**Delta-wing electric survey drone: product brief**

**Who and why**
- Teams that monitor land and sample air need a small delta-wing electric fixed-wing drone to carry their own sensor. They work from rough grass, with no runway.

**Volume**
- 200 a year.

**Size and mass**
- Span up to 1.0 m and length up to 1.2 m, over everything that sticks out.
- Up to 4.5 kg in flight, sensor included.

**Flight**
- At least 15 minutes at 25 m/s.
- 22.2 V supply, to suit the customers' chargers; 700 W electrical input at full power.
- Airspeed is measured in undisturbed air.

**Sensor**
- 0.3 kg; 48 mm long, 52 mm wide, 60 mm high.
- Two M3 screws, 40 mm apart across the aircraft.
- A clear view straight down for a lens up to 22 mm across.
- 5 V, 1 A and serial data on a six-pin JST PH plug.
- The aircraft flies with or without the sensor, and without ballast.

**Launch and landing**
- The customers' bungee ends in a ring of 4 mm wire with a 25 mm bore. It pulls up to 250 N and lets go at 18 m/s.
- Landings are on grass, without wheels, and stop the aircraft at up to 10 g.
- Pull-outs reach 3.8 g.

**Environment**
- It stands in the sun, up to 40 K warmer than when it was assembled.

**Handling and safety**
- One person changes the battery and takes off the wings in the field, with one hex key at most.
- The motor can be cut off from outside while the controls stay alive.
- A short circuit in the sensor must not disturb the controls.

**Open**
- Layout, materials, processes and suppliers.

---

**What the numbers ask for**

I work with a flying mass of 3.8 kg, sensor included. The launch sets the wing area. At 18 m/s the aircraft must already be clear of its stall. With 0.31 m² and a lift coefficient of 0.9, stall comes at √(2 × 37.3 / (1.225 × 0.31 × 0.9)) = 14.8 m/s. That leaves a fifth in hand, and it is far too fast for a hand throw.

The area fits a cropped delta with a 475 mm root chord, a 167 mm tip chord and 904 mm over the fins. The trailing edge is straight and carries an elevon on each side. With no tail to trim it, the section is reflexed.

A pull-out at 3.8 g asks for 142 N of lift. The landing is worse: 10 g on 3.8 kg is 373 N. The aircraft rests on a belly hook near station 730 (millimetres ahead of the propeller shaft's end) and on the heels of two tip fins at 243. With the centre of gravity at 556, the heels take 36%, about 67 N each; I design for 68.

**Where the propeller and the battery go**

A propeller in front would spoil the air for the airspeed probe, turn above the bungee line and meet the grass first. I put it behind, and the motor starts only once the ring has dropped. A single fin on top would leave nothing to hold up the tail on the ground, so there are two fins, at the tips.

The rear motor pulls the balance aft. I estimate the neutral point at station 532. The 0.78 kg battery centred at 877, in the nose cone, puts the centre of gravity at 551 empty and 556 with the sensor. On a 375 mm mean chord that is a margin of 5 to 6%, and the sensor at 611 hardly disturbs it.

The simpler place is directly under the front hatch, which ends at 805. The 150 mm pack would then sit at 730 at best. Moving it 147 mm aft shifts the balance by 0.78/3.5 × 147 = 33 mm, to 518, behind the neutral point. So the pack stays in the nose and rides on a plywood drawer in two aluminium channels. The drawer comes back 155 mm, and the pack lifts out through the hatch. A sprung nylon pawl holds it home. At launch an aircraft of only 3.0 kg would see 250/3.0 = 83 m/s², and its pack would push back with 65 N. With the pawl forgotten, the pack would slide back and the aircraft could come down among the crew. So a sintered nylon rib, bonded along the inside of the front hatch, hangs down 3 mm behind the pack. If the drawer is back, the rib lands on the pack and the hatch can't close. If the drawer is home but not latched, the rib holds the pack: 65 N × 0.042 m = 2.7 N m, which puts about 14 N on the hatch's rear latches, 0.2 m from its front edge, and 16 MPa in the rib, about a third of what the nylon bears. A stainless plate in front of the pack keeps the probe out of the cells in a nose-in.

**Shells that grow, wood that doesn't**

Glass laminate would be stiffer, but each shell costs hours of lay-up. At 200 a year I prefer ABS. The 120 mm fuselage tube and its hatches are laser-cut from 1.5 mm sheet and rolled hot. The wing skins are vacuum-formed from 1 mm sheet. The two cones are injection-moulded, with draft, and open toward the fuselage so that the core pulls out.

ABS grows about 80 millionths per kelvin more than wood. Of the four frames inside the body, the plywood rails are therefore bonded only in the two middle ones. From there to the far end frame is 240 mm, so 40 K moves it 0.77 mm, and each rail end has 1.2 mm of float. Six of the seven ribs in each wing are 2 mm ABS, to grow with the skins. The tip rib is 6 mm plywood because it carries the fin. The spar web is plywood between spruce caps, and the leading edge is spruce.

Small shaped pieces such as the hook, its block, the horns, the servo frames and the hollow elevons are sintered PA12, which needs no tools. The elevons have 0.8 mm walls to keep weight off the tail, with holes to let the powder out.

**The wing joint**

Each panel slides onto a 12 × 2 mm tube of 7075-T6 and a 6 mm tube behind it, which stops it turning. A landing on one fin alone, which then carries both heels' load, sizes the main tube: 136 N × 0.39 m = 53 N m at the root, over a section modulus of 136 mm³, is 390 MPa. The alloy yields near 460 MPa. A 12 × 1 mm tube would save about 30 g, but it would see about 600 MPa and bend. The pull-out gives only about 60 N × 0.163 m = 9.8 N m, or 72 MPa.

An M4 thumb screw inside the front bay draws each panel home, and the servo's connector mates as it slides on.

**Elevons and propeller**

At 25 m/s the air's pressure is 383 Pa. On an elevon of 251 × 60 mm, with a hinge coefficient of 0.5, that gives 0.17 N m, and I design for 0.2. The horn is 20 mm long and the servo arm 12 mm. At neutral the rod carries 10 N and the servo 0.12 N m, against 0.25 rated. A 3.8 g pull-out needs at least √3.8 × 14.8 = 29 m/s, which asks 0.14 N m of the servo. At 25° either way the arm has swung about 45°, which shortens its lever more than the horn's, so the servo has less to do there. The rod runs under the wing. A skid on the servo's cover shields it, about 9 mm above level ground.

The motor drives a 10 × 10 inch propeller directly. Its 0.5 N m at 10,500 rpm is 550 W at the shaft, 79% of the 700 W input. The rear one of the motor's two ball bearings takes the 25 N of thrust. The thrust passes through an aluminium collar into a 5 mm phenolic firewall, so the collar's screws clamp no ABS.

**The hook**

The ring hangs on a round 7 mm horn that opens aft, so it falls off when the pull ends. Two M4 screws carry the 250 N through the belly into a block bonded to the hull and the front frame.

**Wires, air and safety**

Full power draws 700/22.2 = 32 A, through a 60 A fuse. An arming key in the left shoulder breaks the motor's feed. The controls branch off ahead of it and stay alive. The sensor has its own fused, short-circuit-proof converter. Battery leads run along the right wall and signal leads along the left. Cooling air enters through six slots low on the hull, under the wing roots, passes the speed controller and leaves through the notched collar. Motor, servos, controller, autopilot, radios, latches and connectors are bought.

**Building and servicing it**

The motor, collar, firewall and tail cone go together first and onto the body. Frames, rails, trays and drawer are slotted together and slid in dry from the front, until the first frame meets a tongue on the tail cone. The wing tubes' sleeves pin them, and glue is run in round the frames. The electronics go in through the hatches. Each wing is built on its spar web and closed with the upper skin. The nose cone comes last, before the hatches and the propeller.

In the field a 2.5 mm hex key opens the eight hatch latches. The rest of a battery or wing change is done by hand.

**Check against the brief**

- Span: met, 908 of 1,000 mm over the fins' screw heads. Length: met, 1,045 of 1,200 mm with the probe.
- Mass: to be weighed. I set out with 3.0 kg without the sensor; adding up pieces and leads gives about 3.5 kg. With the sensor that is 3.8 kg, inside 4.5.
- Endurance: to be tested. Four fifths of 111 Wh allows 355 W for 15 minutes, and my estimate is about 20 minutes at 25 m/s.
- Supply: met, a 22.2 V pack. Drive power: 700 W draws 32 A, within the motor's 45 A; to be confirmed with the propeller on.
- Flying from 18 m/s: to be tested, since it rests on the assumed lift coefficient. The ring's 4 mm wire passes the 7 mm gap over the horn.
- Sensor seat, plug and view: met, with nuts 40 mm apart and a six-pin PH socket. The clear opening is a little over 25 mm, for a 22 mm lens.
- Balance with and without the sensor: not shown, and the margin is thin. It rests on an estimated neutral point; the wing's quarter-chord alone is at 259 + 0.75 × 375 = 540, which leaves only 3 to 4%. The whole aircraft's must be worked out before it flies. The aircraft flies only with the drawer home and latched. If that is forgotten, the front hatch's rib keeps the hatch from closing or holds the pack; how the hatch bears the 65 N when the pack first runs back 3 mm is to be tested.
- Loads: at 3.8 g, and at 10 g even on one fin alone, the main wing tube holds. The rear tube, the wings' spars and skins, the fins with their screws and the bonded joints, all with 136 N on one fin, and the nylon hook at 250 N are to be tested.
- Sun: the body's rails are free to float. The wing skins still pull along the spruce and plywood, which squeezes them by up to 0.3% at 40 K. Sheet of 0.9 mm between these ribs buckles near 0.1%, so ripples are likely; closer stringers must be worked out, then tested. The nylon elevon grows about 0.4 mm more than the plywood spar between the middle hinge and each outer one, and stock hinges, with only 0.1 mm of side play, would bind there. The middle hinge, which alone holds the elevon sideways, adds its own 0.1 mm to the growth. The outer hinges are therefore sintered to order with 0.8 mm of side play each way, and their notches in the elevon leave 1 mm; how freely the elevon turns at 40 K is to be tested. Taking the wings off hot fails on paper: between the two tubes their ABS roots grow about 0.5 mm more than the plywood rails, and the tubes' play takes up only 0.4 mm. The rear sockets need more play fore and aft, and then a test.
- Field handling: one hex key is enough. Reaching the wings' thumb screws is to be tried with a full-size sensor aboard, which leaves about 17 mm beside each screw's head.
- Outside motor cut-off and separate sensor supply: met. The sensor's data leads run straight to the autopilot, though; series resistors or an isolator must be added to keep a short there from the controls.
- Airspeed: the probe stands 45 mm ahead of the nose, clear of the propeller. Undisturbed air isn't shown: that is under half the body's diameter, where the nose still raises the static pressure. A longer probe must be worked out; to be calibrated in flight.

One more weakness stays open. The propeller can stop at any angle, and a blade that hangs low reaches about 60 mm below ground level. It will break in some landings. It is a wearing part, held by one nut and two screws. Whether the customers take that is still to be asked; otherwise it needs folding blades.

design.py (build123d, millimetres) builds the pieces and their assembly, and ends with product, the parts list, where each made piece names the folder of its shop programs. Its other words: bodies: what moves as one, the first standing still; joins: how the copies of a body hold; joints: a tree, each at 0 in the pose drawn; stops: copies that meet at the end of a range; loops: pins that close a linkage; cables: drawn only; order: each copy with the way it comes from, and how far; show: about six seconds of the product at work; limbs: a latch, tab or flap that bends as part of its piece; yearly: how many are made in a year; spec: the ratings, loads, sizes and flows of such a product; drives: what moves each axis; tools: tool points with their payload; balances: it walks, flies, swims or balances. Part 1 of 4:

FILE: design.py
"""Tailless delta drone: tube fuselage, pusher propeller, two elevons, two tip fins."""
import functools
import math

from build123d import *

# Stations (x) count forward from the end of the propeller shaft, y to the left, heights (z) from the thrust line.

PLY = 3  # aircraft plywood
SLOT_PLAY = 0.2  # tabs and half laps
GLUE = 0.1  # bond line
CLEAR = {2: 2.2, 2.2: 2.5, 3: 3.4, 4: 4.5}  # clearance holes
TAPPING_PILOT = 1.75
COUNTERSINK = 9  # ISO 10642 M4

# Centre body and hatches
BODY_R, BODY_WALL = 60, 1.5
BORE_R = BODY_R - BODY_WALL
TAIL_SEAM, NOSE_SEAM = 257, 830
REAR_HATCH, FRONT_HATCH = (279, 519), (590, 805)
HATCH_ANGLE, HATCH_GAP = 70, 0.5
HATCH_CORNERS = {REAR_HATCH: (12, 12), FRONT_HATCH: (12, 2)}  # aft and forward
SEAM_WIDTH, SEAM_DEPTH = 0.3, 0.3  # the line of the front hatch's long edges runs on to the nose cone
LATCH_ANGLE, LATCH_INSET = 61, 11
LATCH_HEAD, LATCH_THREAD, LATCH_FLATS, LATCH_STUD, LATCH_BARREL = 11, 8, 7, 5, 8.4
LATCH_GRIP, CAM_REACH, CAM_WIDTH, CAM_THICK = 9, 14, 7, 1.2
SILL_ANGLES, RIVET_D = (68, 80), 2
REAR_RIVETS, FRONT_RIVETS = (302, 365, 428), (667,)
ARMING_ANGLE, ARMING_PAD, ARMING_PAD_R = 68, (526, 576), 53  # on the left shoulder, between the hatches
BUTTON_X, BUTTON_D, BUTTON_BACK, BUTTON_BOSS = 536, 12, 18, (15, 15)
KEY_X, KEY_BOSS, KEY_SEAT_R = 562, (25, 13), 45

# Belly
BELLY, BELLY_ANGLE, BELLY_THICK = (280, 818), 20, 1  # wear strip over the seam
BELLY_R = BODY_R + GLUE + BELLY_THICK
INLET_X, INLET_ANGLES, INLET = 690, (138, 143, 148), (40, 3)  # cooling slots, in the lee of the wings
SENSOR_X, WINDOW, WINDOW_ANGLE, WINDOW_CORNER, WINDOW_LIP, WINDOW_THICK = 611, 34, 16, 8, 4, 1
WINDOW_ENDS = (SENSOR_X - WINDOW / 2, SENSOR_X + WINDOW / 2)
HOOK_TIP, HOOK_THROAT, HOOK_GAP, HOOK_PRONG = 722, 738, 7, 7  # for a bungee ring of 4 mm wire, with a bore of 25 or more
AXIS_Z = BELLY_R + HOOK_GAP + HOOK_PRONG  # thrust line over the floor, as it stands level on the hook
HOOK_KEEL = [(739, 4.5, -74), (747, 14, -73.5), (768, 14, -68.5), (788, 14, -62)]  # station, width, sole
HOOK_SCREWS, HOOK_SCREW_Z, HOOK_BLOCK_X, HOOK_NUT_Z = (751, 763), -67.5, 738, -53.5

# Cones: distance from the seam, radius
NOSE = [(0, 60), (35, 57.4), (75, 51.2), (118, 39.5), (148, 25.5), (164, 12.5), (170, 0)]
TAIL = [(0, 60), (30, 59.3), (63, 57.2), (108, 51.7), (152, 42.8), (182, 35)]
NOSE_TIP, TAIL_END = NOSE_SEAM + NOSE[-1][0], TAIL_SEAM - TAIL[-1][0]
NOSE_WALL, TAIL_WALL, CONE_DRAFT = 2, 1.2, 1  # the nose takes the knocks, and the tail has to be light
NOSE_SPIGOT, TAIL_SPIGOT, SPIGOT_R, SPIGOT_WALL, SPIGOT_TAPER = 15, 19, 58.3, 1.3, 0.25  # the tail's reaches the first frame
NOSE_SHELL, TAIL_SHELL = (NOSE, NOSE_WALL, NOSE_SPIGOT, 1.5), (TAIL, TAIL_WALL, TAIL_SPIGOT, 0.8)  # last: the taper of the bore inside the seam
KEEL_KEY, KEEL_NOTCH, CONE_SCREW_INSET = (5, 10), 3, 7.5  # the tail spigot's tongue, in the frame's notch
TAIL_SCREWS = (90, 150, -150, -90)  # degrees from the top
NOSE_SCREWS = (160, -160)  # under the belly
NOSE_LUG, NOSE_LUG_Z, INSERT = (28, 18), 49, (5, 6)  # the nose cone's third screw goes in from the front bay
PITOT_D, PITOT_OUT, PITOT_LENGTH, STATIC_BARB = 3, 45, 70, (61, 9, 45)  # the barb's place
BUSH_D, BUSH_LENGTH, BUSH_FLANGE, BUSH_SCREW_Z = 6, 10, (19, 3), 7

# Frames, rails and trays
FRAME_R, FRAME_LEAD_IN, FRAME_THICK, FRAME_WINDOW_R, FRAME_FLOOR = BORE_R - 0.2, 1.5, 6, 52.5, -36
FRAME_X = (*REAR_HATCH, *FRONT_HATCH)
FRONT_FACE = FRAME_X[-1] - FRAME_THICK / 2  # where the front bay ends
RAIL_Y, RAIL_BOTTOM, RAIL_LAP, RAIL_END, RAIL_STEP_X = 27.5, -49, -43, 7, 330
RAIL_FLOAT = 1.2
TRAY_Z, TRAY_X, TRAY_WIDTH = -13, (304, 513), 100
SHELF_Z, SHELF_X, SHELF_STEP, SHELF_WIDTHS = -33.5, (574, FRAME_X[-1] + RAIL_END), 596, (60, 92)
SHELF_TOP = SHELF_Z + PLY
TAB, TRAY_TABS, SHELF_TABS = 20, (346, 432, 490), (650, 770)
SENSOR, LENS_HOLE, SENSOR_SCREW_Y, AIR_WINDOWS = (48, 52, 60), 26, 20, (675, 735)

# Battery drawer and nose former
# Balance: the pieces and their leads put the centre of gravity at station 551, and at 556 with the 0.3 kg sensor; the neutral point
# is at 532 and the mean chord 375, which leaves a margin of 5 to 6 %. It flies only with the drawer home and latched.
BATTERY, BATTERY_X, BATTERY_PLAY = (150, 46, 52), 877, 1
BATTERY_REAR, BATTERY_FRONT = BATTERY_X - BATTERY[0] / 2, BATTERY_X + BATTERY[0] / 2
STOP_X, BATTERY_STOP, STOP_EARS, STOP_TENON, STOP_TENON_Y = BATTERY_REAR - BATTERY_PLAY - PLY, (47, 14), (66, 10), 6, 18.5
GUARD, GUARD_CORNER, GUARD_THICK, GUARD_TENON, GUARD_PAD = (42, 48), 10, 2, 16, 1.5
GUARD_X = BATTERY_FRONT + GUARD_PAD
STRAP_WIDTH, STRAP_THICK, STRAP_X = 16, 1, (835, 888)
SLED_X, SLED_SHOULDER, SLED_WIDTH, SLED_NOSE, SLED_PLAY = (793, 960), 922, 60, 28, 0.3
SLED_TRAVEL = SLED_X[0] - (SENSOR_X + SENSOR[0] / 2 + 3)  # drawn back, the sled ends 3 short of the sensor, and the battery 3 short of the nose lug's screw
CHANNEL, CHANNEL_WALL, CHANNEL_X = 7, 1.5, (SLED_X[0] - SLED_TRAVEL, 912)
SLED_Z = SHELF_TOP + CHANNEL_WALL
BATTERY_Z, CHANNEL_Y = SLED_Z + PLY, SLED_WIDTH / 2 + SLED_PLAY + CHANNEL_WALL
PAWL_PLAY, PAWL_HEAD, PAWL_ARM, PAWL_FOOT, PAWL_KEY, PAWL_LEAD_IN, PAWL_PRESS = 0.5, (20, 20), (38, 12), (24, 22, 2.5), 8, 1.5, 7.5  # the drawer's latch; the last is an angle
PAWL_FACE = SLED_X[0] - PAWL_PLAY
PAWL_SHOULDER = PAWL_FACE - PAWL_HEAD[0]
PAWL_ROOT = PAWL_SHOULDER - PAWL_ARM[0]
PAWL_POST = 8  # the stop under the latch's head
HATCH_RIB_X, HATCH_RIB_KNEE, HATCH_RIB_Z, HATCH_RIB = (FRONT_HATCH[0] + 6, STOP_X + 1), (730, 42), 10, (2.5, 28)  # it ends 3 behind the battery; the last are its wall and width
FORMER_X, FORMER_THICK, HOOD_X, HOOD_Y, HOOD_Z, HOOD_WALL = 900, 3, 856, 26, (-13, 29.5), 1.5
AIRSPEED_Y, AIRSPEED_Z, AIRSPEED_HOSE_Z, HOSE_D = 37, -4, 15, 3.5

# Wing: x forward from the trailing edge, z from the chord plane
WING_X, WING_DROP, INCIDENCE = 259, 38, 1.5
ROOT_Y, ROOT_CHORD, TIP_Y, TIP_CHORD = 60, 475, 449, 167
SECTION = [  # per cent of the chord: place, root upper and lower, tip upper and lower
    (0, 0, 0, 0, 0), (1, 2.0, -1.2, 1.5, -1.3), (3, 3.6, -1.8, 2.7, -2.1), (7, 5.4, -2.3, 4.0, -2.9),
    (14, 6.9, -2.8, 5.2, -3.5), (25, 7.8, -3.1, 5.9, -4.0), (40, 7.4, -3.3, 5.7, -4.1), (55, 5.8, -3.3, 4.7, -3.9),
    (70, 3.7, -2.5, 3.2, -3.1), (85, 1.6, -1.5, 1.7, -1.8), (100, 0.21, -0.21, 0.6, -0.6)]
UPPER, LOWER = 1, -1
SKIN, SKIN_SHEET, CORE = 0.9, 1, 1.1  # the sheet thins as it is drawn; the ribs lie one bond line under it
ROOT_GAP, TRIM_R = 0.3, 2
CUTOUT_Y, SHROUD_X = 194, 64
SKIN_SEAM, SKIN_SEAM_ARC = (0.8, 0.15), ((66, 191), (165, 172), (375, 161))  # the line across the upper skin: width and depth, and its run in plan
RIB, RIB_FLANGE = 2, 5  # of the skins' ABS, so that both grow alike in the sun
TIP_RIB_THICK = 6  # plywood, as it carries the fin
ROOT_RIB_Y, INNER_RIB_Y, HINGE_RIB_Y, SERVO_RIB_Y, OUTER_RIB_Y, END_RIB_Y, TIP_RIB_Y = ROOT_Y + GLUE, 126, CUTOUT_Y - RIB, 238, 325, 384, TIP_Y - TIP_RIB_THICK
LAPPED_RIBS = (INNER_RIB_Y, HINGE_RIB_Y, SERVO_RIB_Y, OUTER_RIB_Y, END_RIB_Y)
WEB_SHARE, REAR_SPAR_X, REAR_SPAR_THICK = 0.75, 67, 6  # a share is of the chord, from the trailing edge
REAR_SPAR_WINDOWS = (261, 297, 356, 404)  # between the ribs and the hinges
WEB_TENONS = {ROOT_RIB_Y: (10, 20), TIP_RIB_Y: (1.5, 6)}  # rib: z and height of the spar web's tenon in it
SPAR_CAP, CAP_LENGTH = (10, 3), 432
STRINGER, STRINGER_SHARE, STRINGER_LENGTH = (3, 6), 0.45, 147
STRIP_DEPTH, STRIP_Z, WEDGE_X, WEDGE_Y = 12, (-2.5, 3.5), (4, 16), (50, CUTOUT_Y)  # leading and trailing edge
MAIN_TUBE, REAR_TUBE = (300, 7, 12), (143, 2, 6)  # x, z, diameter
TUBE_WALL, TUBE_LEAD_IN, TUBE_PLAY, TUBE_END_PLAY, SOCKET_CAP = 1, 0.5, 0.2, 2, 16
MAIN_WALL = 2  # the main tube's, for a landing on one fin
TUBE_BUFFER = 3  # foam on each cap takes up the end play; it is drawn as the tube squeezes it
TUBE_LENGTH = 2 * (CUTOUT_Y - TUBE_END_PLAY)
WING_BOLT, SADDLE, BOLT_PAD_Y, BOLT_SPIGOT = (372, 24), 18, 53, 9
ROOT_PLUG, ROOT_PLUG_D, ROOT_PLUG_BACK, ROOT_SOCKET_BACK = (200, 5), 9, 9, 14  # the servo lead's connector
FENCE_X, FENCE_DEPTH, FENCE_THICK = (32, 62), 12, 1

# Elevon: x from its hinge
HINGE_X, ELEVON_R, ELEVON_EDGE = 60, 6, 1.8
ELEVON_WALL, ELEVON_HOLLOW_X, ELEVON_DRAIN = 0.8, -50, 5
ELEVON_Y, THROW = (196.5, 447.5), 25
HINGE_Y = (220, 322, 424)
KNUCKLE_D, KNUCKLE_WIDTH, SHANK_D, SHANK_LENGTH, HINGE_NOTCH = 4.4, 4, 3, 20, (7.4, 7.6, 3)
OUTER_SLACK = 1.4  # the outer hinges' forks are wider by this, so the elevon can grow in the sun
LINK_Y, HORN_REACH, ARM_REACH = 300, 20, 12
HORN_FOOT, HORN_CHEEK, POCKET_R = (-27, -7), 2, 1.7
BALL_D, BALL_WIDTH, LINK_LENGTH, LINK_THREAD = 4.8, 5, 15, 7

# Servo and its bay
SERVO_X, SERVO_Z = 135, -4
SERVO_CASE, SERVO_NEAR, SERVO_ARM, SERVO_PORT = (30, 10, 33), 7, (3.5, 6), (17, 4)
SERVO_LUGS, SERVO_LUG = ((-10.5, -12), (26.5, -12), (26.5, -27)), 2
SKID_Y, SKID_WALL, SKID_X, SKID_Z = (293, 306.5), 1, (108.5, 150, 173), (-25.5, -22)  # over the servo's arm, and as deep as the horn behind it
SERVO_Y = LINK_Y - BALL_WIDTH / 2 - SERVO_ARM[1]
BAY_CENTRE, BAY, BAY_CORNER, BAY_LIP, BAY_FLANGE, BAY_SCREW_INSET, COVER_GAP = (141, 280), (66, 68), 5, 3, 6, 5, 0.5
BAY_WALL, BAY_RIM = 1.2, 5.5

# Fin, in stations and heights
FIN_THICK, FIN_EDGE = 3, 1
FIN_TOP, FIN_NOSE, FIN_BELLY, FIN_KNEE, FIN_HEEL = ((235, 94), (305, 91)), (430, -31), (372, -54), (323, -67), (243, -68.5)
FIN_SCREWS = {4: (80, 1), 3: (143.5, 2)}  # thread: x and z on the wing

# Drive: z aft along the thrust line
COLLAR_D, COLLAR_BASE, COLLAR_HEIGHT, COLLAR_RIM = 70, 6, 11, (60.5, 67)
COLLAR_NOTCH, COLLAR_NOTCHES, COLLAR_FOOT = 6.5, 12, 3
COLLAR_RELIEF = (41, 2)  # in its front face
MOUNT_R, VENT_R, VENT_D, SHAFT_HOLE = 25, 21, 16.5, 12
GROMMET_HOLE, GROMMET_BORE, GROMMET_PANEL, GROMMET_FLANGE = 12, 8, 2, (16, 2)  # sunk flush in the collar's lower vent
FIREWALL_R, FIREWALL_THICK, FIREWALL_SPIGOT_R = 33.4, 5, 30.6
MOTOR_D, MOTOR_HEIGHT, MOTOR_BASE, MOTOR_HOLES_R = 58, 37, 4.5, 15  # the base, with four M4 on a 30 mm circle
STATOR_D, STATOR_STACK, SHAFT_D = 50, 15, 6
MOTOR_X = TAIL_END - COLLAR_BASE
PROP_X = MOTOR_X - MOTOR_HEIGHT
HUB_D, HUB_HEIGHT, PROP_PITCH, DRIVE_SCREW_R = (38, 30), 15, 254, 9
BLADE = [(13, 16, 6), (23, 17.5, 4.8), (36, 25, 3.6), (55, 31, 3), (78, 32, 2.4), (100, 30, 1.8), (116, 25, 1.4), (124, 17, 1), (127, 8, 0.7)]  # radius, chord, thickness
WASHER_D, WASHER_HEIGHT = 25, 9

# Electrics
DECK_Z = TRAY_Z + PLY
BOARD, BOARD_CORNER, BOARD_THICK, BOARD_X, BOARD_HOLES, POST = 76, 3, 1.6, 474, 67, 8
XT60_PITCH, XT60_HOLE, XH_PITCH, XH_HOLE = 7.2, 4.5, 2.5, 0.95
POWER_SOCKETS = ((25, -22), (-25, -22))  # pins for the battery's lead, sockets for the controller's, so no live pin is bare
SERVO_SOCKETS, SIGNAL_SOCKET, FEED_SOCKET = ((32, 22), (32, -9)), (32, 6.5), (-3, 33)
PILOT_X, PILOT, PILOT_HOLES, PILOT_SIDE_PORTS, PILOT_END_PORTS = 400, 38, 30.5, (10.5, 3.5, -3.5, -10.5), (-8, 0, 8)
ESC, ESC_AT, ESC_LUGS, ESC_LUG = (66, 34, 14), (340, -24), ((26, 20.5), (-26, -20.5)), (8, 2)  # along the tray under the rear hatch, its phase sockets aft
BULLET, BULLET_PITCH, ESC_LEAD_Z = (6, 12), 9, 6  # a plugged 4 mm bullet in its sleeve
RECEIVER_AT, GNSS_X, RADIO_X = (346, 35), 878, 877
PH_PITCH, PH_CASE, PH_DEPTH, PAYLOAD_SOCKET_AT, NOSE_SOCKET_AT, NOSE_PINS = 2, (9, 7), 5, (612, 33), (764, 40), 12
LOOM_Y, TRAY_CLIP_Y, SHELF_CLIP_X = 39, 44.5, 665  # the battery's leads run on the right, signals on the left
BATTERY_SOCKET_AT, BATTERY_SOCKET_HOLES, BATTERY_SOCKET_FOOT = (745, -LOOM_Y), (15, -15), 2

CRAFT = Pos(0, 0, AXIS_Z)
ON_BODY = Pos(WING_X, 0, -WING_DROP) * Rot(0, -INCIDENCE, 0)
WING = CRAFT * ON_BODY
BOTTOM, TOP = (Align.CENTER, Align.CENTER, Align.MIN), (Align.CENTER, Align.CENTER, Align.MAX)


def polar(r, angle):
    return r * math.cos(math.radians(angle)), r * math.sin(math.radians(angle))


def on_skin(x, angle, r=BODY_R):
    """A place on the fuselage, z outward; the angle runs from the top toward the left."""
    return Rot(-angle, 0, 0) * Pos(x, 0, r)


def on_body(x, z):
    """Station and height of a point of the wing's section."""
    point = (ON_BODY * Pos(x, 0, z)).position
    return point.X, point.Z


# ---------------------------------------------------------------- fuselage

def shell_sector(x0, x1, r0, r1, half_angle, corners=()):
    """A piece of a tube about X, centred on the top; corners: their radii aft and forward."""
    with BuildPart() as sector:
        with BuildSketch(Plane.XZ.rotated((-half_angle, 0, 0))):
            Polygon((x0, r0), (x1, r0), (x1, r1), (x0, r1), align=None)
        revolve(axis=Axis.X, revolution_arc=2 * half_angle)
        for end, radius in zip((0, -1), corners):
            fillet(sector.edges().filter_by(GeomType.LINE).group_by(Axis.X)[end], radius)
    return sector.part


def belly_sector(inset, r0, r1):
    """The sensor's window, or what lies inset inside its edge."""
    half_angle = WINDOW_ANGLE - math.degrees(inset / BODY_R)
    return shell_sector(WINDOW_ENDS[0] + inset, WINDOW_ENDS[1] - inset, r0, r1, half_angle, [WINDOW_CORNER - inset] * 2)


def wall_crossing(x, z, d):
    """Station, angle, length round the body and width of the slot for a spanwise tube."""
    station, height = on_body(x, z)
    angles = [math.acos((height + side * d / 2) / r) for side in (1, -1) for r in (BORE_R, BODY_R)]
    return station, math.degrees(max(angles) + min(angles)) / 2, (max(angles) - min(angles)) * BODY_R + 1.2, d + 1


CONE_SCREW_SPOTS = [(TAIL_SEAM + CONE_SCREW_INSET, a) for a in TAIL_SCREWS] + [(NOSE_SEAM - CONE_SCREW_INSET, a) for a in NOSE_SCREWS]
ARMING_BOSSES = {BUTTON_X: BUTTON_BOSS, KEY_X: KEY_BOSS}


def body_slots():
    """Every small opening in the centre body: station, angle, size along the body and size round it."""
    slots = [(x, a, CLEAR[3], CLEAR[3]) for x, a in CONE_SCREW_SPOTS] + [(x, 180, CLEAR[4], CLEAR[4]) for x in HOOK_SCREWS]
    slots += [(x, ARMING_ANGLE, along + 0.6, around + 0.6) for x, (along, around) in ARMING_BOSSES.items()]
    tubes = [(x, z, d + 2) for x, z, d in (MAIN_TUBE, REAR_TUBE)] + [(*WING_BOLT, BOLT_SPIGOT), (*ROOT_PLUG, ROOT_PLUG_D)]
    for side in (1, -1):
        slots += [(x, side * sum(SILL_ANGLES) / 2, CLEAR[RIVET_D], CLEAR[RIVET_D]) for x in REAR_RIVETS + FRONT_RIVETS]
        slots += [(INLET_X, side * a, *INLET) for a in INLET_ANGLES]
        slots += [(x, side * a, along, around) for x, a, around, along in (wall_crossing(*tube) for tube in tubes)]
    return slots


def slot_sketch(along, around):
    with BuildSketch() as slot:
        if along == around:
            Circle(along / 2)
        else:
            SlotOverall(max(along, around), min(along, around), rotation=0 if along > around else 90)
    return slot.sketch


HATCH_HALF = HATCH_ANGLE - math.degrees(HATCH_GAP / BODY_R)


def make_centre_body():
    # rolled from one sheet; the solvent-welded seam under the belly strip is not drawn
    origin = Pos(-TAIL_SEAM, 0, 0)
    with BuildPart() as body:
        with BuildSketch(Plane.YZ):
            Circle(BODY_R)
            Circle(BORE_R, mode=Mode.SUBTRACT)
        extrude(amount=NOSE_SEAM - TAIL_SEAM)
        for ends, corners in HATCH_CORNERS.items():
            add(origin * shell_sector(*ends, BORE_R - 1, BODY_R + 1, HATCH_ANGLE, corners), mode=Mode.SUBTRACT)
        add(origin * Rot(180, 0, 0) * belly_sector(0, BORE_R - 1, BODY_R + 1), mode=Mode.SUBTRACT)
        with Locations(*[origin * on_skin(NOSE_SEAM, side * HATCH_HALF) for side in (1, -1)]):
            Box(NOSE_SEAM - FRONT_HATCH[1] + 1, SEAM_WIDTH, 2 * SEAM_DEPTH, align=(Align.MAX, Align.CENTER, Align.CENTER), mode=Mode.SUBTRACT)
        openings = [(origin * on_skin(x, a, BODY_R + 1) * slot_sketch(along, around)).face() for x, a, along, around in body_slots()]
        extrude(openings, amount=-BODY_WALL - 2, mode=Mode.SUBTRACT)
    return body.part


def double_d(play=0):
    """A latch barrel's section; the flats keep it from turning in the hatch."""
    with BuildSketch() as section:
        Circle((LATCH_THREAD + play) / 2)
        Rectangle(LATCH_FLATS + play, 2 * LATCH_THREAD, mode=Mode.INTERSECT)
    return section.sketch


def hatch(ends):
    half = (ends[1] - ends[0]) / 2
    with BuildPart() as lid:
        add(shell_sector(HATCH_GAP - half, half - HATCH_GAP, BORE_R, BODY_R, HATCH_HALF, [r - HATCH_GAP for r in HATCH_CORNERS[ends]]))
        holes = [(on_skin(i * (half - LATCH_INSET), k * LATCH_ANGLE) * double_d(SLOT_PLAY)).face() for i in (1, -1) for k in (1, -1)]
        extrude(holes, amount=2 * BODY_WALL, both=True, mode=Mode.SUBTRACT)
    return lid.part


def make_rear_hatch():
    return hatch(REAR_HATCH)


def make_front_hatch():
    return hatch(FRONT_HATCH)


SILL_HALF = (SILL_ANGLES[1] - SILL_ANGLES[0]) / 2
SILL_R = BORE_R - GLUE


def sill_half_length(ends):
    return (ends[1] - ends[0] - FRAME_THICK) / 2 - 0.5


def sill(ends, rivets):
    """The flange that a hatch's long edge rests on."""
    half = sill_half_length(ends)
    with BuildPart() as strip:
        add(shell_sector(-half, half, SILL_R - BODY_WALL, SILL_R, SILL_HALF))
        with Locations(*[on_skin(x - sum(ends) / 2, 0, SILL_R) for x in rivets]):
            Cylinder(CLEAR[RIVET_D] / 2, 4 * BODY_WALL, mode=Mode.SUBTRACT)
    return strip.part


def make_rear_sill():
    return sill(REAR_HATCH, REAR_RIVETS)


def make_front_sill():
    return sill(FRONT_HATCH, FRONT_RIVETS)


def make_hatch_rib():
    """Bonded under the front hatch. It holds the battery from behind if the drawer isn't latched, and lands on it if the drawer is back, so the hatch can't close."""
    (tail, face), (wall, width) = HATCH_RIB_X, HATCH_RIB
    with BuildPart() as stay:
        with BuildSketch(Plane.XZ):
            Polygon((tail, 52), HATCH_RIB_KNEE, (face - 10, HATCH_RIB_Z), (face, HATCH_RIB_Z), (face, BODY_R), (tail, BODY_R), align=None)
        extrude(amount=wall / 2, both=True)
        with Locations((face, 0, HATCH_RIB_Z)):
            Box(wall, width, BODY_R - HATCH_RIB_Z, align=(Align.MAX, Align.CENTER, Align.MIN))
        with BuildSketch(Plane.YZ):
            Circle(SILL_R)
        extrude(amount=NOSE_SEAM, mode=Mode.INTERSECT)
    return stay.part


def make_belly_strip():
    """Built on top, and turned over to its place; the window lies on the lip of its opening."""
    with BuildPart() as strip:
        add(shell_sector(*BELLY, BELLY_R - BELLY_THICK, BELLY_R, BELLY_ANGLE))
        add(belly_sector(WINDOW_LIP, BODY_R - 1, BELLY_R + 1), mode=Mode.SUBTRACT)
        with Locations(*[(x, 0, BELLY_R) for x in HOOK_SCREWS]):
            Hole(CLEAR[4] / 2)
    return strip.part


def make_sensor_window():
    return belly_sector(HATCH_GAP, BODY_R - WINDOW_THICK, BODY_R)


def make_launch_hook():
    """The belly's skid. The bungee's ring hangs on its round horn, which opens aft, so the ring drops off as the pull ends."""
    r, bend = HOOK_PRONG / 2, (HOOK_GAP + HOOK_PRONG) / 2
    shank, prong = HOOK_THROAT + r, r - AXIS_Z
    with BuildPart() as hook:
        with BuildLine(Plane.XZ) as horn:
            FilletPolyline((shank, -BODY_R), (shank, prong), (HOOK_TIP + r, prong), radius=bend)
        with BuildSketch(Plane.XY.offset(-BODY_R)), Locations((shank, 0)):
            Circle(r)
        sweep(path=horn.wire())
        fillet(hook.edges().filter_by(GeomType.CIRCLE).sort_by(Axis.X)[0], r - 0.5)
        for x, width, sole in HOOK_KEEL:
            with BuildSketch(Plane.YZ.offset(x)), Locations((0, sole)):
                RectangleRounded(width, -sole - BODY_R + width / 2, 0.3 * width, align=(Align.CENTER, Align.MIN))
        loft(ruled=True)
        with BuildSketch(Plane.YZ):
            Circle(BELLY_R)
        extrude(amount=NOSE_SEAM, mode=Mode.SUBTRACT)
        with Locations(*[Pos(x, 0, HOOK_SCREW_Z) * Rot(180, 0, 0) for x in HOOK_SCREWS]):
            CounterSinkHole(CLEAR[4] / 2, COUNTERSINK / 2, counter_sink_angle=90)
            Cylinder(COUNTERSINK / 2, HOOK_GAP + HOOK_PRONG, align=BOTTOM, mode=Mode.SUBTRACT)
    return hook.part


def make_hook_block():
    """Bonded to the hull and the front frame; it takes the hook's screws, both rails slide over it, and its post stops the drawer's latch."""
    with BuildPart() as block:
        with BuildSketch(Plane.YZ.offset(HOOK_BLOCK_X)):
            Circle(FRAME_R)
            with Locations((0, RAIL_BOTTOM - GLUE)):
                Rectangle(2 * BODY_R, 2 * BODY_R, align=(Align.CENTER, Align.MIN), mode=Mode.SUBTRACT)
                Rectangle(2 * RAIL_Y + PLY, BODY_R, align=(Align.CENTER, Align.MAX), mode=Mode.INTERSECT)
        extrude(amount=FRONT_FACE - GLUE - HOOK_BLOCK_X)
        with BuildSketch(Plane.XY.offset(HOOK_NUT_Z)), Locations((sum(HOOK_SCREWS) / 2, 0), (FRONT_FACE - 16, 0)):
            RectangleRounded(25, 24, 3)  # one pocket for the nuts, one for lightness
        extrude(amount=BODY_R, mode=Mode.SUBTRACT)
        with Locations(*[(x, 0, HOOK_NUT_Z) for x in HOOK_SCREWS]):
            Hole(CLEAR[4] / 2)
        with BuildSketch(Plane.XY.offset(HOOK_NUT_Z)), Locations((PAWL_FACE, 0)):
            RectangleRounded(PAWL_POST, PAWL_POST, 1)
        extrude(amount=SHELF_Z - polar(PAWL_FACE - PAWL_ROOT, PAWL_PRESS)[1] - HOOK_NUT_Z)
    return block.part


def make_arming_pad():
    """Bonded inside the wall; its bosses come through flush, and seat the arming button and the key's socket. z points outward."""
    with BuildPart() as pad:
        with BuildSketch(Plane.XY.offset(ARMING_PAD_R)), Locations((sum(ARMING_PAD) / 2, 0)):
            RectangleRounded(ARMING_PAD[1] - ARMING_PAD[0] + 4, 22, 4)
        extrude(amount=BODY_R - ARMING_PAD_R)
        with BuildSketch(Plane.YZ):
            Circle(BORE_R - GLUE)
        extrude(amount=NOSE_SEAM, mode=Mode.INTERSECT)
        for (x, size), back in zip(ARMING_BOSSES.items(), (ARMING_PAD_R, KEY_SEAT_R - 1)):
            extrude(Pos(x, 0, back) * slot_sketch(*size), amount=BODY_R - back)
        with Locations((BUTTON_X, 0, BODY_R)):
            Hole((BUTTON_D + 0.3) / 2)
        extrude(Pos(KEY_X, 0, KEY_SEAT_R) * Rot(0, 0, 90) * xt60_outline(-0.2), amount=BODY_R - KEY_SEAT_R, mode=Mode.SUBTRACT)
        with Locations((KEY_X, 0, KEY_SEAT_R)):
            Box(13, 6, 2, align=TOP, mode=Mode.SUBTRACT)  # leads
    return pad.part


def cone_curve(rows, depth=0):
    """The cone's outline, or the line that lies depth inside it."""
    closed = rows[-1][1] == 0
    last = (0, -1) if closed else (rows[-1][0] - rows[-2][0], 1.1 * (rows[-1][1] - rows[-2][1]))
    outside = Edge.make_spline([Vector(*p) for p in rows], [Vector(1, -0.04 if closed else -0.015), Vector(*last)])
    if not depth:
        return outside
    places = [k / 16 for k in range(17)]
    return Edge.make_spline([outside @ t + (outside % t).cross(Vector(0, 0, 1)) * depth for t in places], [outside % 0, outside % 1])


def crossing(edge, axis, value):
    """Where along an edge (0 to 1) its X or Y has that value."""
    low, high = 0.0, 1.0
    rising = getattr(edge @ 1, axis) > getattr(edge @ 0, axis)
    for _ in range(24):
        middle = (low + high) / 2
        low, high = (middle, high) if (getattr(edge @ middle, axis) < value) == rising else (low, middle)
    return low


SPIGOT_BORE_R = SPIGOT_R - SPIGOT_TAPER - SPIGOT_WALL


def cone_outside(rows, spigot):
    """A cone along +X, solid, with the spigot that enters the centre body."""
    length, end_r = rows[-1]
    with BuildPart() as cone:
        with BuildSketch():
            with BuildLine():
                add(cone_curve(rows))
                Polyline(rows[0], (0, SPIGOT_R), (0.5 - spigot, SPIGOT_R - SPIGOT_TAPER), (-spigot, SPIGOT_R - SPIGOT_TAPER - 0.4), (-spigot, 0), (length, 0))
                if end_r:
                    Line((length, 0), rows[-1])
            make_face()
        revolve(axis=Axis.X)
    return cone.part


def cone_room(rows, wall, spigot, taper):
    length, end_r = rows[-1]
    inside = cone_curve(rows, wall)
    inside = inside.trim(crossing(inside, "Y", SPIGOT_BORE_R - taper), crossing(inside, "X", length - wall) if end_r else crossing(inside, "Y", BUSH_D / 2))
    with BuildPart() as room:
        with BuildSketch() as section:
            with BuildLine():
                add(inside)
                Polyline(inside @ 0, (-spigot, SPIGOT_BORE_R), (-spigot, 0), ((inside @ 1).X, 0), inside @ 1)
            make_face()
            if end_r:
                fillet(section.vertices().sort_by_distance(inside @ 1)[0], 0.5)
        revolve(axis=Axis.X)
    return room.part


BUSH_SEAT = NOSE[-1][0] - BUSH_LENGTH
BUSH_PAD = NOSE[-1][0] - 1


def nose_bosses():
    """The sleeves for the pitot bush and its screw."""
    with BuildPart() as bosses:
        with BuildSketch(Plane.YZ.offset(BUSH_SEAT)):
            Circle(BUSH_D / 2 + 1.4)
            with Locations((0, BUSH_SCREW_Z)):
                Circle(2.3)
            with Locations((0, BUSH_SCREW_Z / 2)):
                Rectangle(3, BUSH_SCREW_Z)
        extrude(amount=BUSH_PAD - BUSH_SEAT, taper=-CONE_DRAFT)
    return bosses.part


def nose_moulding():
    with BuildPart() as cone:
        add(cone_outside(NOSE, NOSE_SPIGOT))
        add(cone_room(*NOSE_SHELL), mode=Mode.SUBTRACT)
        add(nose_bosses())
        with BuildSketch(Plane.YZ.offset(BUSH_SEAT)):
            Circle(BUSH_D / 2)
            with Locations((0, BUSH_SCREW_Z)):
                Circle(CLEAR[2] / 2)
        extrude(amount=BUSH_LENGTH + 1, mode=Mode.SUBTRACT)
    return cone.part


def keel_key():
    """The tongue on the tail spigot that sets the frames upright."""
    with BuildPart() as key:
        with BuildSketch(Plane.YZ.offset(-TAIL_SPIGOT)):
            Circle(SPIGOT_R - SPIGOT_TAPER - 0.4)
            Circle(SPIGOT_BORE_R, mode=Mode.SUBTRACT)
            Rectangle(KEEL_KEY[1], BODY_R, align=(Align.CENTER, Align.MAX), mode=Mode.INTERSECT)
        extrude(amount=-KEEL_KEY[0])
        with BuildSketch(Plane.XY.offset(-BODY_R)) as plan:
            Trapezoid(KEEL_KEY[1], KEEL_KEY[0], 80, rotation=90, align=(Align.CENTER, Align.MIN))
        extrude(Pos(-TAIL_SPIGOT, 0, 0) * plan.sketch, amount=BODY_R, mode=Mode.INTERSECT)
    return key.part


def firewall_seat():
    """The opening in the tail cone's end that the firewall's spigot fills."""
    with BuildPart() as seat:
        with BuildSketch(Plane.YZ.offset(TAIL[-1][0])):
            Circle(FIREWALL_SPIGOT_R + GLUE)
        extrude(amount=-2 * TAIL_WALL)
    return seat.part


def tail_moulding():
    with BuildPart() as cone:
        add(cone_outside(TAIL, TAIL_SPIGOT))
        add(cone_room(*TAIL_SHELL), mode=Mode.SUBTRACT)
        add(firewall_seat(), mode=Mode.SUBTRACT)
        add(keel_key())
    return cone.part


def drilled_cone(moulding, angles):
    with BuildPart() as cone:
        add(moulding)
        with Locations(*[on_skin(-CONE_SCREW_INSET, a, SPIGOT_R) for a in angles]):
            Cylinder(CLEAR[3] / 2, 6, mode=Mode.SUBTRACT)
    return cone.part


def make_nose_cone():
    return drilled_cone(nose_moulding(), NOSE_SCREWS)


def make_tail_cone():
    return drilled_cone(tail_moulding(), TAIL_SCREWS)


LUG_FACE = FRAME_X[-1] + FRAME_THICK / 2 - NOSE_SEAM


def make_nose_lug():
    """Bonded in the top of the nose cone while it is screwed to the front frame, so both seat together."""
    length, width = NOSE_LUG
    with BuildPart() as lug:
        with BuildSketch(Plane.XZ):
            Polygon((LUG_FACE, NOSE_LUG_Z - 6), (LUG_FACE + 12, NOSE_LUG_Z - 6), (LUG_FACE + length, NOSE_LUG_Z + 4), (LUG_FACE + length, BODY_R), (LUG_FACE, BODY_R), align=None)
        extrude(amount=width / 2, both=True)
        add(Pos(LUG_FACE + NOSE_SPIGOT, 0, 0) * cone_room(*NOSE_SHELL), mode=Mode.INTERSECT)  # the cone's taper, one bond line in
        with BuildSketch(Plane.YZ.offset(LUG_FACE)), Locations((0, NOSE_LUG_Z)):
            Circle(INSERT[0] / 2)
        extrude(amount=INSERT[1] + 2, mode=Mode.SUBTRACT)
    return lug.part


def make_pitot_bush():
    with BuildPart() as bush:
        Cylinder(BUSH_FLANGE[0] / 2, BUSH_FLANGE[1], align=TOP)
        Cylinder(BUSH_D / 2 - GLUE, BUSH_LENGTH, align=BOTTOM)
        chamfer(bush.edges().sort_by(Axis.Z)[-1], 0.4)
        Hole(PITOT_D / 2 + 0.05)
        with Locations((BUSH_SCREW_Z, 0)):
            Hole(1)  # M2
    return bush.part


def frame_blank():
    """A ring under each end of each hatch; the latch cams close tight under its two flats, and the front one's ear holds the nose cone."""
    with BuildPart() as frame:
        with BuildSketch() as window:
            Circle(FRAME_WINDOW_R)
            with Locations((0, FRAME_FLOOR)):
                Rectangle(2 * BODY_R, BODY_R, align=(Align.CENTER, Align.MAX), mode=Mode.SUBTRACT)
            with Locations(*[Rot(0, 0, k * LATCH_ANGLE) * Pos(0, BODY_R - LATCH_GRIP) for k in (1, -1)]):
                Rectangle(BODY_R, LATCH_GRIP, align=(Align.CENTER, Align.MIN), mode=Mode.SUBTRACT)
            with Locations((0, NOSE_LUG_Z)):
                SlotCenterPoint((0, 6), (0, 0), 12, mode=Mode.SUBTRACT)
                Circle(CLEAR[4] / 2)
            with Locations((RAIL_Y, RAIL_LAP), (-RAIL_Y, RAIL_LAP)):
                Rectangle(PLY + SLOT_PLAY, FRAME_FLOOR - RAIL_LAP + 1, align=(Align.CENTER, Align.MIN))
            with Locations((0, RAIL_LAP - 3)):
                SlotOverall(34, 10)  # cooling air
            with Locations((0, KEEL_NOTCH - FRAME_R)):
                Rectangle(KEEL_KEY[1] + SLOT_PLAY, 2 * KEEL_NOTCH, align=(Align.CENTER, Align.MAX))
        Cylinder(FRAME_R, FRAME_THICK)
        extrude(window.sketch, amount=FRAME_THICK, both=True, mode=Mode.SUBTRACT)
    return frame.part


def make_frame():
    """Its aft edge is chamfered, to lead it down the body and past the hatches' ends."""
    with BuildPart() as frame:
        Cylinder(FRAME_R, FRAME_THICK)
        chamfer(frame.edges().sort_by(Axis.Z)[0], FRAME_LEAD_IN)
        add(frame_blank(), mode=Mode.INTERSECT)
    return frame.part


def make_rail():
    """Bonded in the two frames beside the main sleeve. Its ends lie dry in the other two, so the body can grow in the sun."""
    start, end, hump = FRAME_X[0] - RAIL_END, SHELF_X[1], SHELF_X[0] - PLY
    rear, front = FRAME_X[0] + FRAME_THICK / 2 + RAIL_FLOAT, FRONT_FACE - RAIL_FLOAT
    with BuildPart() as rail:
        with BuildSketch(Plane.XZ):
            Polygon((start, RAIL_LAP), (rear, RAIL_LAP), (rear, RAIL_BOTTOM), (front, RAIL_BOTTOM), (front, RAIL_LAP), (end, RAIL_LAP), (end, SHELF_Z),
                    (SHELF_X[0], SHELF_Z), (hump, TRAY_Z), (RAIL_STEP_X, TRAY_Z), (RAIL_STEP_X - 20, SHELF_Z), (start, SHELF_Z), align=None)
            with Locations(*[(x, TRAY_Z) for x in TRAY_TABS], *[(x, SHELF_Z) for x in SHELF_TABS]):
                Rectangle(TAB, 2 * PLY)
            with Locations(*[(x, RAIL_LAP) for x in FRAME_X[1:3]]):
                Rectangle(FRAME_THICK + SLOT_PLAY, BODY_R, align=(Align.CENTER, Align.MAX), mode=Mode.SUBTRACT)
            for x, z, d in (MAIN_TUBE, REAR_TUBE):
                with Locations(on_body(x, z)):
                    Circle(d / 2 + 1 + GLUE, mode=Mode.SUBTRACT)
            with Locations(*[(x, (TRAY_Z + RAIL_BOTTOM) / 2) for x in (362, 440, 490)]):
                SlotOverall(42, 20, mode=Mode.SUBTRACT)
            with Locations(*[(x, (SHELF_Z + RAIL_BOTTOM) / 2) for x in AIR_WINDOWS]):
                SlotOverall(40, 6, mode=Mode.SUBTRACT)  # cooling air
        extrude(amount=PLY / 2, both=True)
    return rail.part


def mortises(tabs):
    with BuildSketch() as slots:
        with Locations(*[(x, k * RAIL_Y) for x in tabs for k in (1, -1)]):
            Rectangle(TAB + SLOT_PLAY, PLY + SLOT_PLAY)
    return slots.sketch


def square(x, pitch):
    return [(x + i * pitch / 2, k * pitch / 2) for i in (1, -1) for k in (1, -1)]


def make_avionics_tray():
    with BuildPart() as tray:
        with BuildSketch():
            with Locations((sum(TRAY_X) / 2, 0)):
                RectangleRounded(TRAY_X[1] - TRAY_X[0], TRAY_WIDTH, 4)
            add(mortises(TRAY_TABS), mode=Mode.SUBTRACT)
            with Locations(*square(BOARD_X, BOARD_HOLES), *square(PILOT_X, PILOT_HOLES), *[(ESC_AT[0] + x, ESC_AT[1] + y) for x, y in ESC_LUGS]):
                Circle(CLEAR[3] / 2, mode=Mode.SUBTRACT)
            with Locations((ESC_AT[0] - 6, 0)):
                RectangleRounded(46, 40, 8, mode=Mode.SUBTRACT)  # cooling air
            with Locations((BOARD_X, 0)):
                RectangleRounded(70, 38, 8, mode=Mode.SUBTRACT)
            with Locations((PILOT_X, 0)):
                Circle(11, mode=Mode.SUBTRACT)
            with Locations((PILOT_X + 2, 35)):
                RectangleRounded(34, 11, 3, mode=Mode.SUBTRACT)  # the leads from the nose come up here
        extrude(amount=PLY)
    return tray.part


def make_sensor_shelf():
    """The sensor is screwed down over its hole, behind the drawer's travel, and looks out through the window in the belly."""
    with BuildPart() as shelf:
        with BuildSketch():
            for (start, end), width in zip((SHELF_X, (SHELF_STEP, FRONT_FACE - RAIL_FLOAT)), SHELF_WIDTHS):
                with Locations((start, 0)):
                    RectangleRounded(end - start, width, 2, align=(Align.MIN, Align.CENTER))
            add(mortises(SHELF_TABS), mode=Mode.SUBTRACT)
            with Locations(*[(STOP_X + (PLY - SLED_TRAVEL) / 2, k * STOP_TENON_Y) for k in (1, -1)]):
                Rectangle(SLED_TRAVEL + PLY + SLOT_PLAY, STOP_TENON + 1, mode=Mode.SUBTRACT)  # their ends stop the drawer, and the cooling air rises here
            with Locations((PAWL_ROOT, 0)):
                Rectangle(2 * (PAWL_KEY + GLUE), PAWL_ARM[1] + 2 * GLUE, mode=Mode.SUBTRACT)
                Rectangle(PAWL_ARM[0], PAWL_ARM[1] + 2 * PAWL_PLAY, align=(Align.MIN, Align.CENTER), mode=Mode.SUBTRACT)
            with Locations((PAWL_SHOULDER - SLED_PLAY, 0)):
                Rectangle(PAWL_HEAD[0] + 3 * PAWL_PLAY, PAWL_HEAD[1] + 2 * PAWL_PLAY, align=(Align.MIN, Align.CENTER), mode=Mode.SUBTRACT)  # the latch's head
            with Locations((SENSOR_X, 0)):
                Circle(LENS_HOLE / 2, mode=Mode.SUBTRACT)
            with Locations(*[(BATTERY_SOCKET_AT[0] + x, BATTERY_SOCKET_AT[1]) for x in BATTERY_SOCKET_HOLES], *[(SENSOR_X, k * SENSOR_SCREW_Y) for k in (1, -1)]):
                Circle(CLEAR[3] / 2, mode=Mode.SUBTRACT)
        extrude(amount=PLY)
    return shelf.part


def make_drawer_latch():
    """A sprung pawl in the shelf. It snaps up behind the sled as that comes home, and a finger presses it down onto its post to free it.
    The arm takes the launch's push, with the head's shoulders on the shelf to back it up."""
    top = BATTERY_Z + PAWL_LEAD_IN
    with BuildPart() as latch:
        with BuildSketch(Plane.XZ):  # the sled and its straps ride over both slopes
            Polygon((PAWL_SHOULDER, SHELF_Z), (PAWL_FACE, SHELF_Z), (PAWL_FACE, BATTERY_Z), (PAWL_FACE - 2.5, top), (PAWL_FACE - 6, top), (PAWL_SHOULDER, SHELF_TOP), align=None)
        extrude(amount=PAWL_HEAD[1] / 2, both=True)
        with BuildSketch(Plane.XY.offset(SHELF_Z)), Locations((PAWL_SHOULDER, 0)):
            Rectangle(PAWL_ARM[0] + PAWL_KEY, PAWL_ARM[1], align=(Align.MAX, Align.CENTER))
        extrude(amount=PLY)
        with BuildSketch(Plane.XY.offset(SHELF_Z)), Locations((PAWL_ROOT, 0)):
            RectangleRounded(*PAWL_FOOT[:2], 2, align=(Align.MAX, Align.CENTER))  # bonded under the shelf
        extrude(amount=-PAWL_FOOT[2])
    return latch.part


def make_sled_channel():
    """Along X, its back on the axis and open toward Z."""
    with BuildPart() as channel:
        with BuildSketch(Plane.YZ):
            Rectangle(CHANNEL, CHANNEL, align=(Align.CENTER, Align.MIN))
            with Locations((0, CHANNEL_WALL)):
                Rectangle(CHANNEL - 2 * CHANNEL_WALL, CHANNEL, align=(Align.CENTER, Align.MIN), mode=Mode.SUBTRACT)
        extrude(amount=(CHANNEL_X[1] - CHANNEL_X[0]) / 2, both=True)
    return channel.part


def make_battery_sled():
    """A drawer that stays in its channels; drawn back under the front hatch, it lets the battery lift straight out."""
    with BuildPart() as sled:
        with BuildSketch() as outline:
            half = [(SLED_X[0], SLED_WIDTH / 2), (SLED_SHOULDER, SLED_WIDTH / 2), (SLED_X[1], SLED_NOSE / 2)]
            Polygon(*[(x, -y) for x, y in half], *half[::-1], align=None)
            fillet(outline.vertices(), 5)
            with Locations(*[(STOP_X + PLY / 2, k * STOP_TENON_Y) for k in (1, -1)]):
                Rectangle(PLY + SLOT_PLAY, STOP_TENON + SLOT_PLAY, mode=Mode.SUBTRACT)
            with Locations((GUARD_X + GUARD_THICK / 2, 0)):
                Rectangle(GUARD_THICK + SLOT_PLAY, GUARD_TENON + SLOT_PLAY, mode=Mode.SUBTRACT)
            with Locations(*[(x, k * (BATTERY[1] / 2 + 1.25)) for x in STRAP_X for k in (1, -1)]):
                Rectangle(STRAP_WIDTH + 2, 2.5, mode=Mode.SUBTRACT)
            with Locations((PAWL_SHOULDER + SLED_TRAVEL, 0)):  # the latch's head rises into this window, so its arm rests unbent while the drawer stands open
                RectangleRounded(PAWL_HEAD[0] + 2 * PAWL_PLAY, PAWL_HEAD[1] + 2 * (PAWL_PLAY + SLED_PLAY), 1, align=(Align.MIN, Align.CENTER), mode=Mode.SUBTRACT)
        extrude(amount=PLY)
    return sled.part


def make_battery_stop():
    """Holds the battery at the launch. Its tenons pass the sled and run in the shelf's slots, and the drawer is pulled by its ears."""
    with BuildPart() as stop:
        with BuildSketch() as outline:
            Rectangle(*BATTERY_STOP, align=(Align.CENTER, Align.MIN))
            with Locations((0, BATTERY_STOP[1])):
                RectangleRounded(*STOP_EARS, 3, align=(Align.CENTER, Align.MAX))
            with Locations((STOP_TENON_Y, 0), (-STOP_TENON_Y, 0)):
                Rectangle(STOP_TENON, BATTERY_Z - SHELF_Z, align=(Align.CENTER, Align.MAX))
        extrude(amount=PLY)
    return stop.part


def make_battery_guard():
    """The battery's front stop, and its shield if a nose-in drives the pitot probe aft: the probe buckles at 900 N, the plate bears 1400."""
    with BuildPart() as guard:
        with BuildSketch():
            RectangleRounded(*GUARD, GUARD_CORNER, align=(Align.CENTER, Align.MIN))
            Rectangle(GUARD_TENON, 2 * PLY)
        extrude(amount=GUARD_THICK)
    return guard.part


def make_guard_pad():
    """Foam, which keeps the battery's pouch off the steel."""
    with BuildPart() as pad:
        with BuildSketch():
            RectangleRounded(*GUARD, GUARD_CORNER, align=(Align.CENTER, Align.MIN))
        extrude(amount=GUARD_PAD)
    return pad.part

def make_nose_former():
    """Bonded in the nose cone. Its window carries the channels' front ends, and its hood the two radios that sit over and beside the battery."""
    with BuildPart() as former:
        with BuildSketch(Plane.YZ.offset(FORMER_X)):
            Circle(BODY_R)
        extrude(amount=FORMER_THICK)
        add(Pos(NOSE_SEAM - 0.5, 0, 0) * cone_room(*NOSE_SHELL), mode=Mode.INTERSECT)  # the cone's taper, one bond line in
        with BuildSketch(Plane.YZ.offset(HOOD_X)), Locations((0, HOOD_Z[0])):
            Rectangle(2 * (HOOD_Y + HOOD_WALL), HOOD_Z[1] + HOOD_WALL - HOOD_Z[0], align=(Align.CENTER, Align.MIN))
        extrude(amount=FORMER_X - HOOD_X)
        with BuildSketch(Plane.YZ.offset(HOOD_X)):
            with Locations((0, SHELF_TOP)):
                Rectangle(2 * HOOD_Y, HOOD_Z[1] - SHELF_TOP, align=(Align.CENTER, Align.MIN))
            with Locations((AIRSPEED_Y, AIRSPEED_HOSE_Z)):
                SlotOverall(12, 7)
        extrude(amount=BODY_R, mode=Mode.SUBTRACT)
        with BuildSketch(Plane.YZ.offset(FORMER_X + FORMER_THICK / 2)) as seat, Locations((0, SHELF_TOP + CHANNEL / 2)):
            Rectangle(2 * (CHANNEL_Y + SLOT_PLAY), CHANNEL + 2 * SLOT_PLAY)
        extrude(amount=FORMER_THICK, mode=Mode.SUBTRACT)
        extrude(seat.sketch, amount=-FORMER_THICK / 2, taper=-45, mode=Mode.SUBTRACT)  # lead-in
    return former.part


def saddle(at, inside):
    """A square pad on the body's wall, inside it or outside, on a spanwise axis; z runs inboard from the root rib."""
    level = on_body(*at)[1]
    with BuildPart() as pad:
        with BuildSketch(Plane.XY.offset(ROOT_RIB_Y - BOLT_PAD_Y if inside else 0.5)):
            RectangleRounded(SADDLE, SADDLE, 3)
        extrude(amount=-SADDLE if inside else SADDLE)
        with Locations((-level, 0, ROOT_RIB_Y)):
            Cylinder(BORE_R - GLUE if inside else BODY_R + GLUE, 2 * SADDLE, rotation=(90, 0, 0), mode=Mode.INTERSECT if inside else Mode.SUBTRACT)
    return pad.part


def make_wing_bolt_pad():
    """Its spigot passes the wall and seats the root rib."""
    with BuildPart() as pad:
        add(saddle(WING_BOLT, inside=True))
        Cylinder(BOLT_SPIGOT / 2, ROOT_RIB_Y - BOLT_PAD_Y, align=BOTTOM)
        Hole(CLEAR[4] / 2)
    return pad.part


def make_root_socket_pad():
    """Bonded on the wall with the wing in place, so the servo's connector lines up."""
    with BuildPart() as pad:
        add(saddle(ROOT_PLUG, inside=False))
        Hole(ROOT_PLUG_D / 2 + GLUE)
    return pad.part


def tube(d, wall, length):
    with BuildPart() as cut:
        Cylinder(d / 2, length, align=BOTTOM)
        Hole(d / 2 - wall)
    return cut.part


SLEEVE_LENGTH, SOCKET_LENGTH = 2 * ROOT_Y - 1, CUTOUT_Y - ROOT_Y - 0.5


def wing_tube(d, wall=TUBE_WALL):
    """Slides through the body's sleeve into both wings; sleeves and sockets are bonded with the tubes in them, so they line up."""
    with BuildPart() as spar:
        add(tube(d, wall, TUBE_LENGTH))
        chamfer(spar.edges().filter_by(GeomType.CIRCLE).sort_by(SortBy.RADIUS)[-2:], TUBE_LEAD_IN)
    return spar.part


def make_main_tube():
    return wing_tube(MAIN_TUBE[2], MAIN_WALL)


def make_rear_tube():
    return wing_tube(REAR_TUBE[2])


def reamed_tube(d, length):
    """Stock tube of the next size up, reamed to slide on a wing tube."""
    return tube(d + 2 * TUBE_WALL, TUBE_WALL - TUBE_PLAY / 2, length)


def make_main_sleeve():
    return reamed_tube(MAIN_TUBE[2], SLEEVE_LENGTH)


def make_rear_sleeve():
    return reamed_tube(REAR_TUBE[2], SLEEVE_LENGTH)


def make_main_socket():
    return reamed_tube(MAIN_TUBE[2], SOCKET_LENGTH)


def make_rear_socket():
    return reamed_tube(REAR_TUBE[2], SOCKET_LENGTH)


# ---------------------------------------------------------------- wing (the left one; the right one mirrors it)

KNOTS = [math.sqrt(row[0] + 0.01) for row in SECTION]
SWEEP = math.degrees(math.atan2(ROOT_CHORD - TIP_CHORD, TIP_Y - ROOT_Y))


def chord(y):
    return ROOT_CHORD + (TIP_CHORD - ROOT_CHORD) * (y - ROOT_Y) / (TIP_Y - ROOT_Y)


@functools.cache
def end_sections(side, depth):
    """Points of the root and tip sections, depth under the upper or lower surface."""
    column = 1 if side == UPPER else 2
    root = [Vector(ROOT_CHORD * (1 - row[0] / 100), ROOT_Y, ROOT_CHORD * row[column] / 100) for row in SECTION]
    tip = [Vector(TIP_CHORD * (1 - row[0] / 100), TIP_Y, TIP_CHORD * row[column + 2] / 100) for row in SECTION]
    sections = []
    for points in (root, tip):
        curve, moved = Edge.make_spline(points, parameters=KNOTS), []
        for point, a, b in zip(points, root, tip):
            inward = Vector(0, -side, 0).cross(curve.tangent_at(point))
            moved.append(point + inward * depth * math.hypot(1, inward.dot(b - a) / (TIP_Y - ROOT_Y)))
        moved[0], moved[-1] = Vector(moved[0].X, moved[0].Y, side * GLUE), Vector(0, moved[-1].Y, moved[-1].Z)
        sections.append(moved)
    return sections


@functools.cache
def surface(y, side, depth=0):
    """The section's upper or lower line at y, from the leading to the trailing edge."""
    share = (y - ROOT_Y) / (TIP_Y - ROOT_Y)
    return Edge.make_spline([a + (b - a) * share for a, b in zip(*end_sections(side, depth))], parameters=KNOTS)


def height(x, y, side, depth=CORE):
    line = surface(y, side, depth)
    return (line @ crossing(line, "X", x)).Z


def layer(side, outer, inner, y0, y1):
    """The solid between two depths under one surface."""
    sections = []
    for y in (y0, y1):
        a, b = surface(y, side, outer), surface(y, side, inner)
        sections.append(Wire([a, Edge.make_line(a @ 1, b @ 1), b, Edge.make_line(b @ 0, a @ 0)]))
    return Solid.make_loft(sections, ruled=True)


@functools.cache
def root_line(side):
    """In plan, where a skin meets the fuselage, from the trailing edge forward."""
    points = []
    for place in (100, 90, 80, 70, 60, 50, 40, 32, 25, 19, 14, 10, 7, 4.5, 2.5, 1, 0.2):
        y = ROOT_Y
        for _ in range(4):
            x = chord(y) * (1 - place / 100)
            y = max(math.sqrt(BODY_R ** 2 - on_body(x, height(x, y, side, depth))[1] ** 2) for depth in (0, CORE)) + ROOT_GAP
        points.append((x, y))
    return points


SKIN_END = TIP_Y - 2 * GLUE


def root_waste(side):
    line = root_line(side)
    with BuildSketch() as waste:
        with BuildLine():
            Spline(*line[:-1])
            Polyline(line[-2], line[-1], (ROOT_CHORD + 30, line[-1][1]), (ROOT_CHORD + 30, 0), (-5, 0), (-5, line[0][1]), line[0])
        make_face()
    return waste.sketch


def skin_seam():
    """The fine line that the mould leaves across the upper skin, from the elevon's cut-out to the leading edge."""
    with BuildPart() as seam:
        with BuildSketch():
            with BuildLine(mode=Mode.PRIVATE) as run:
                ThreePointArc(*SKIN_SEAM_ARC)
            SlotArc(run.wire(), SKIN_SEAM[0])
        extrude(amount=BODY_R)
        add(layer(UPPER, -0.5, SKIN_SEAM[1], INNER_RIB_Y, OUTER_RIB_Y), mode=Mode.INTERSECT)
    return seam.part


def skin(side):
    with BuildPart() as shell:
        add(layer(side, 0, SKIN, ROOT_Y / 2, SKIN_END))
        if side == UPPER:
            add(skin_seam(), mode=Mode.SUBTRACT)
        with BuildSketch():
            add(root_waste(side))
            with Locations((SHROUD_X, CUTOUT_Y)):
                RectangleRounded(2 * SHROUD_X, TIP_Y, TRIM_R, align=(Align.MAX, Align.MIN))
            if side == LOWER:
                with Locations(BAY_CENTRE):
                    RectangleRounded(*BAY, BAY_CORNER)
        extrude(amount=BODY_R, both=True, mode=Mode.SUBTRACT)
    return shell.part


@functools.cache
def make_left_upper_skin():
    return skin(UPPER)


@functools.cache
def make_left_lower_skin():
    return skin(LOWER)


def make_right_upper_skin():
    return mirror(make_left_upper_skin(), Plane.XZ)


def make_right_lower_skin():
    return mirror(make_left_lower_skin(), Plane.XZ)


STRIP_Y = (ROOT_RIB_Y, TIP_RIB_Y - GLUE)
STRIP = Pos(ROOT_CHORD, ROOT_Y, 0) * Rot(0, 0, SWEEP)  # y runs out along the leading edge


def strip_back(y):
    """x of the leading edge strip's rear face."""
    return chord(y) - STRIP_DEPTH


def nose_line(y, side):
    """The first seventh of the section, one bond line under a skin."""
    line, (root, tip) = surface(y, side, CORE), end_sections(side, CORE)
    return line.trim(0, line.param_at_point(root[4] + (tip[4] - root[4]) * (y - ROOT_Y) / (TIP_Y - ROOT_Y)))


@functools.cache
def make_left_edge_strip():
    """Its front is shaped to the inside of both skins, which are bonded to it and to each other."""
    sections = []
    for y in STRIP_Y:
        upper, lower = nose_line(y, UPPER), nose_line(y, LOWER)
        sections.append(Wire([upper, Edge.make_line(upper @ 1, lower @ 1), lower, Edge.make_line(lower @ 0, upper @ 0)]))
    with BuildPart() as strip:
        with BuildSketch(Plane.XY.offset(STRIP_Z[0])):
            corners = [(strip_back(y), y) for y in STRIP_Y] + [(chord(y), y) for y in STRIP_Y[::-1]]
            Polygon(*[(STRIP.inverse() * Pos(*p)).position for p in corners[::-1]], align=None)
        extrude(amount=STRIP_Z[1] - STRIP_Z[0])
        add(STRIP.inverse() * Solid.make_loft(sections, ruled=True), mode=Mode.INTERSECT)
    return strip.part


def make_right_edge_strip():
    return mirror(make_left_edge_strip(), Plane.XZ)


def wedge_section():
    """x and z of the trailing edge strip's corners."""
    return [(x, round(height(x, CUTOUT_Y, side), 2)) for x, side in ((WEDGE_X[0], LOWER), (WEDGE_X[1], LOWER), (WEDGE_X[1], UPPER), (WEDGE_X[0], UPPER))]


def make_trailing_strip():
    """Fills the edge inboard of the elevon; behind it the two skins are bonded together."""
    with BuildPart() as strip:
        with BuildSketch(Plane.XZ):
            Polygon(*wedge_section(), align=None)
        extrude(amount=(WEDGE_Y[1] - WEDGE_Y[0]) / 2, both=True)
    return strip.part


def sweep_at(share):
    return math.degrees(math.atan(share * math.tan(math.radians(SWEEP))))


def under_skin(share, y, side, depth=0):
    """A point of the straight line that runs out at one share of the chord, depth below the ribs' edge."""
    return Vector(share * chord(y), y, height(share * chord(y), y, side) - side * depth)
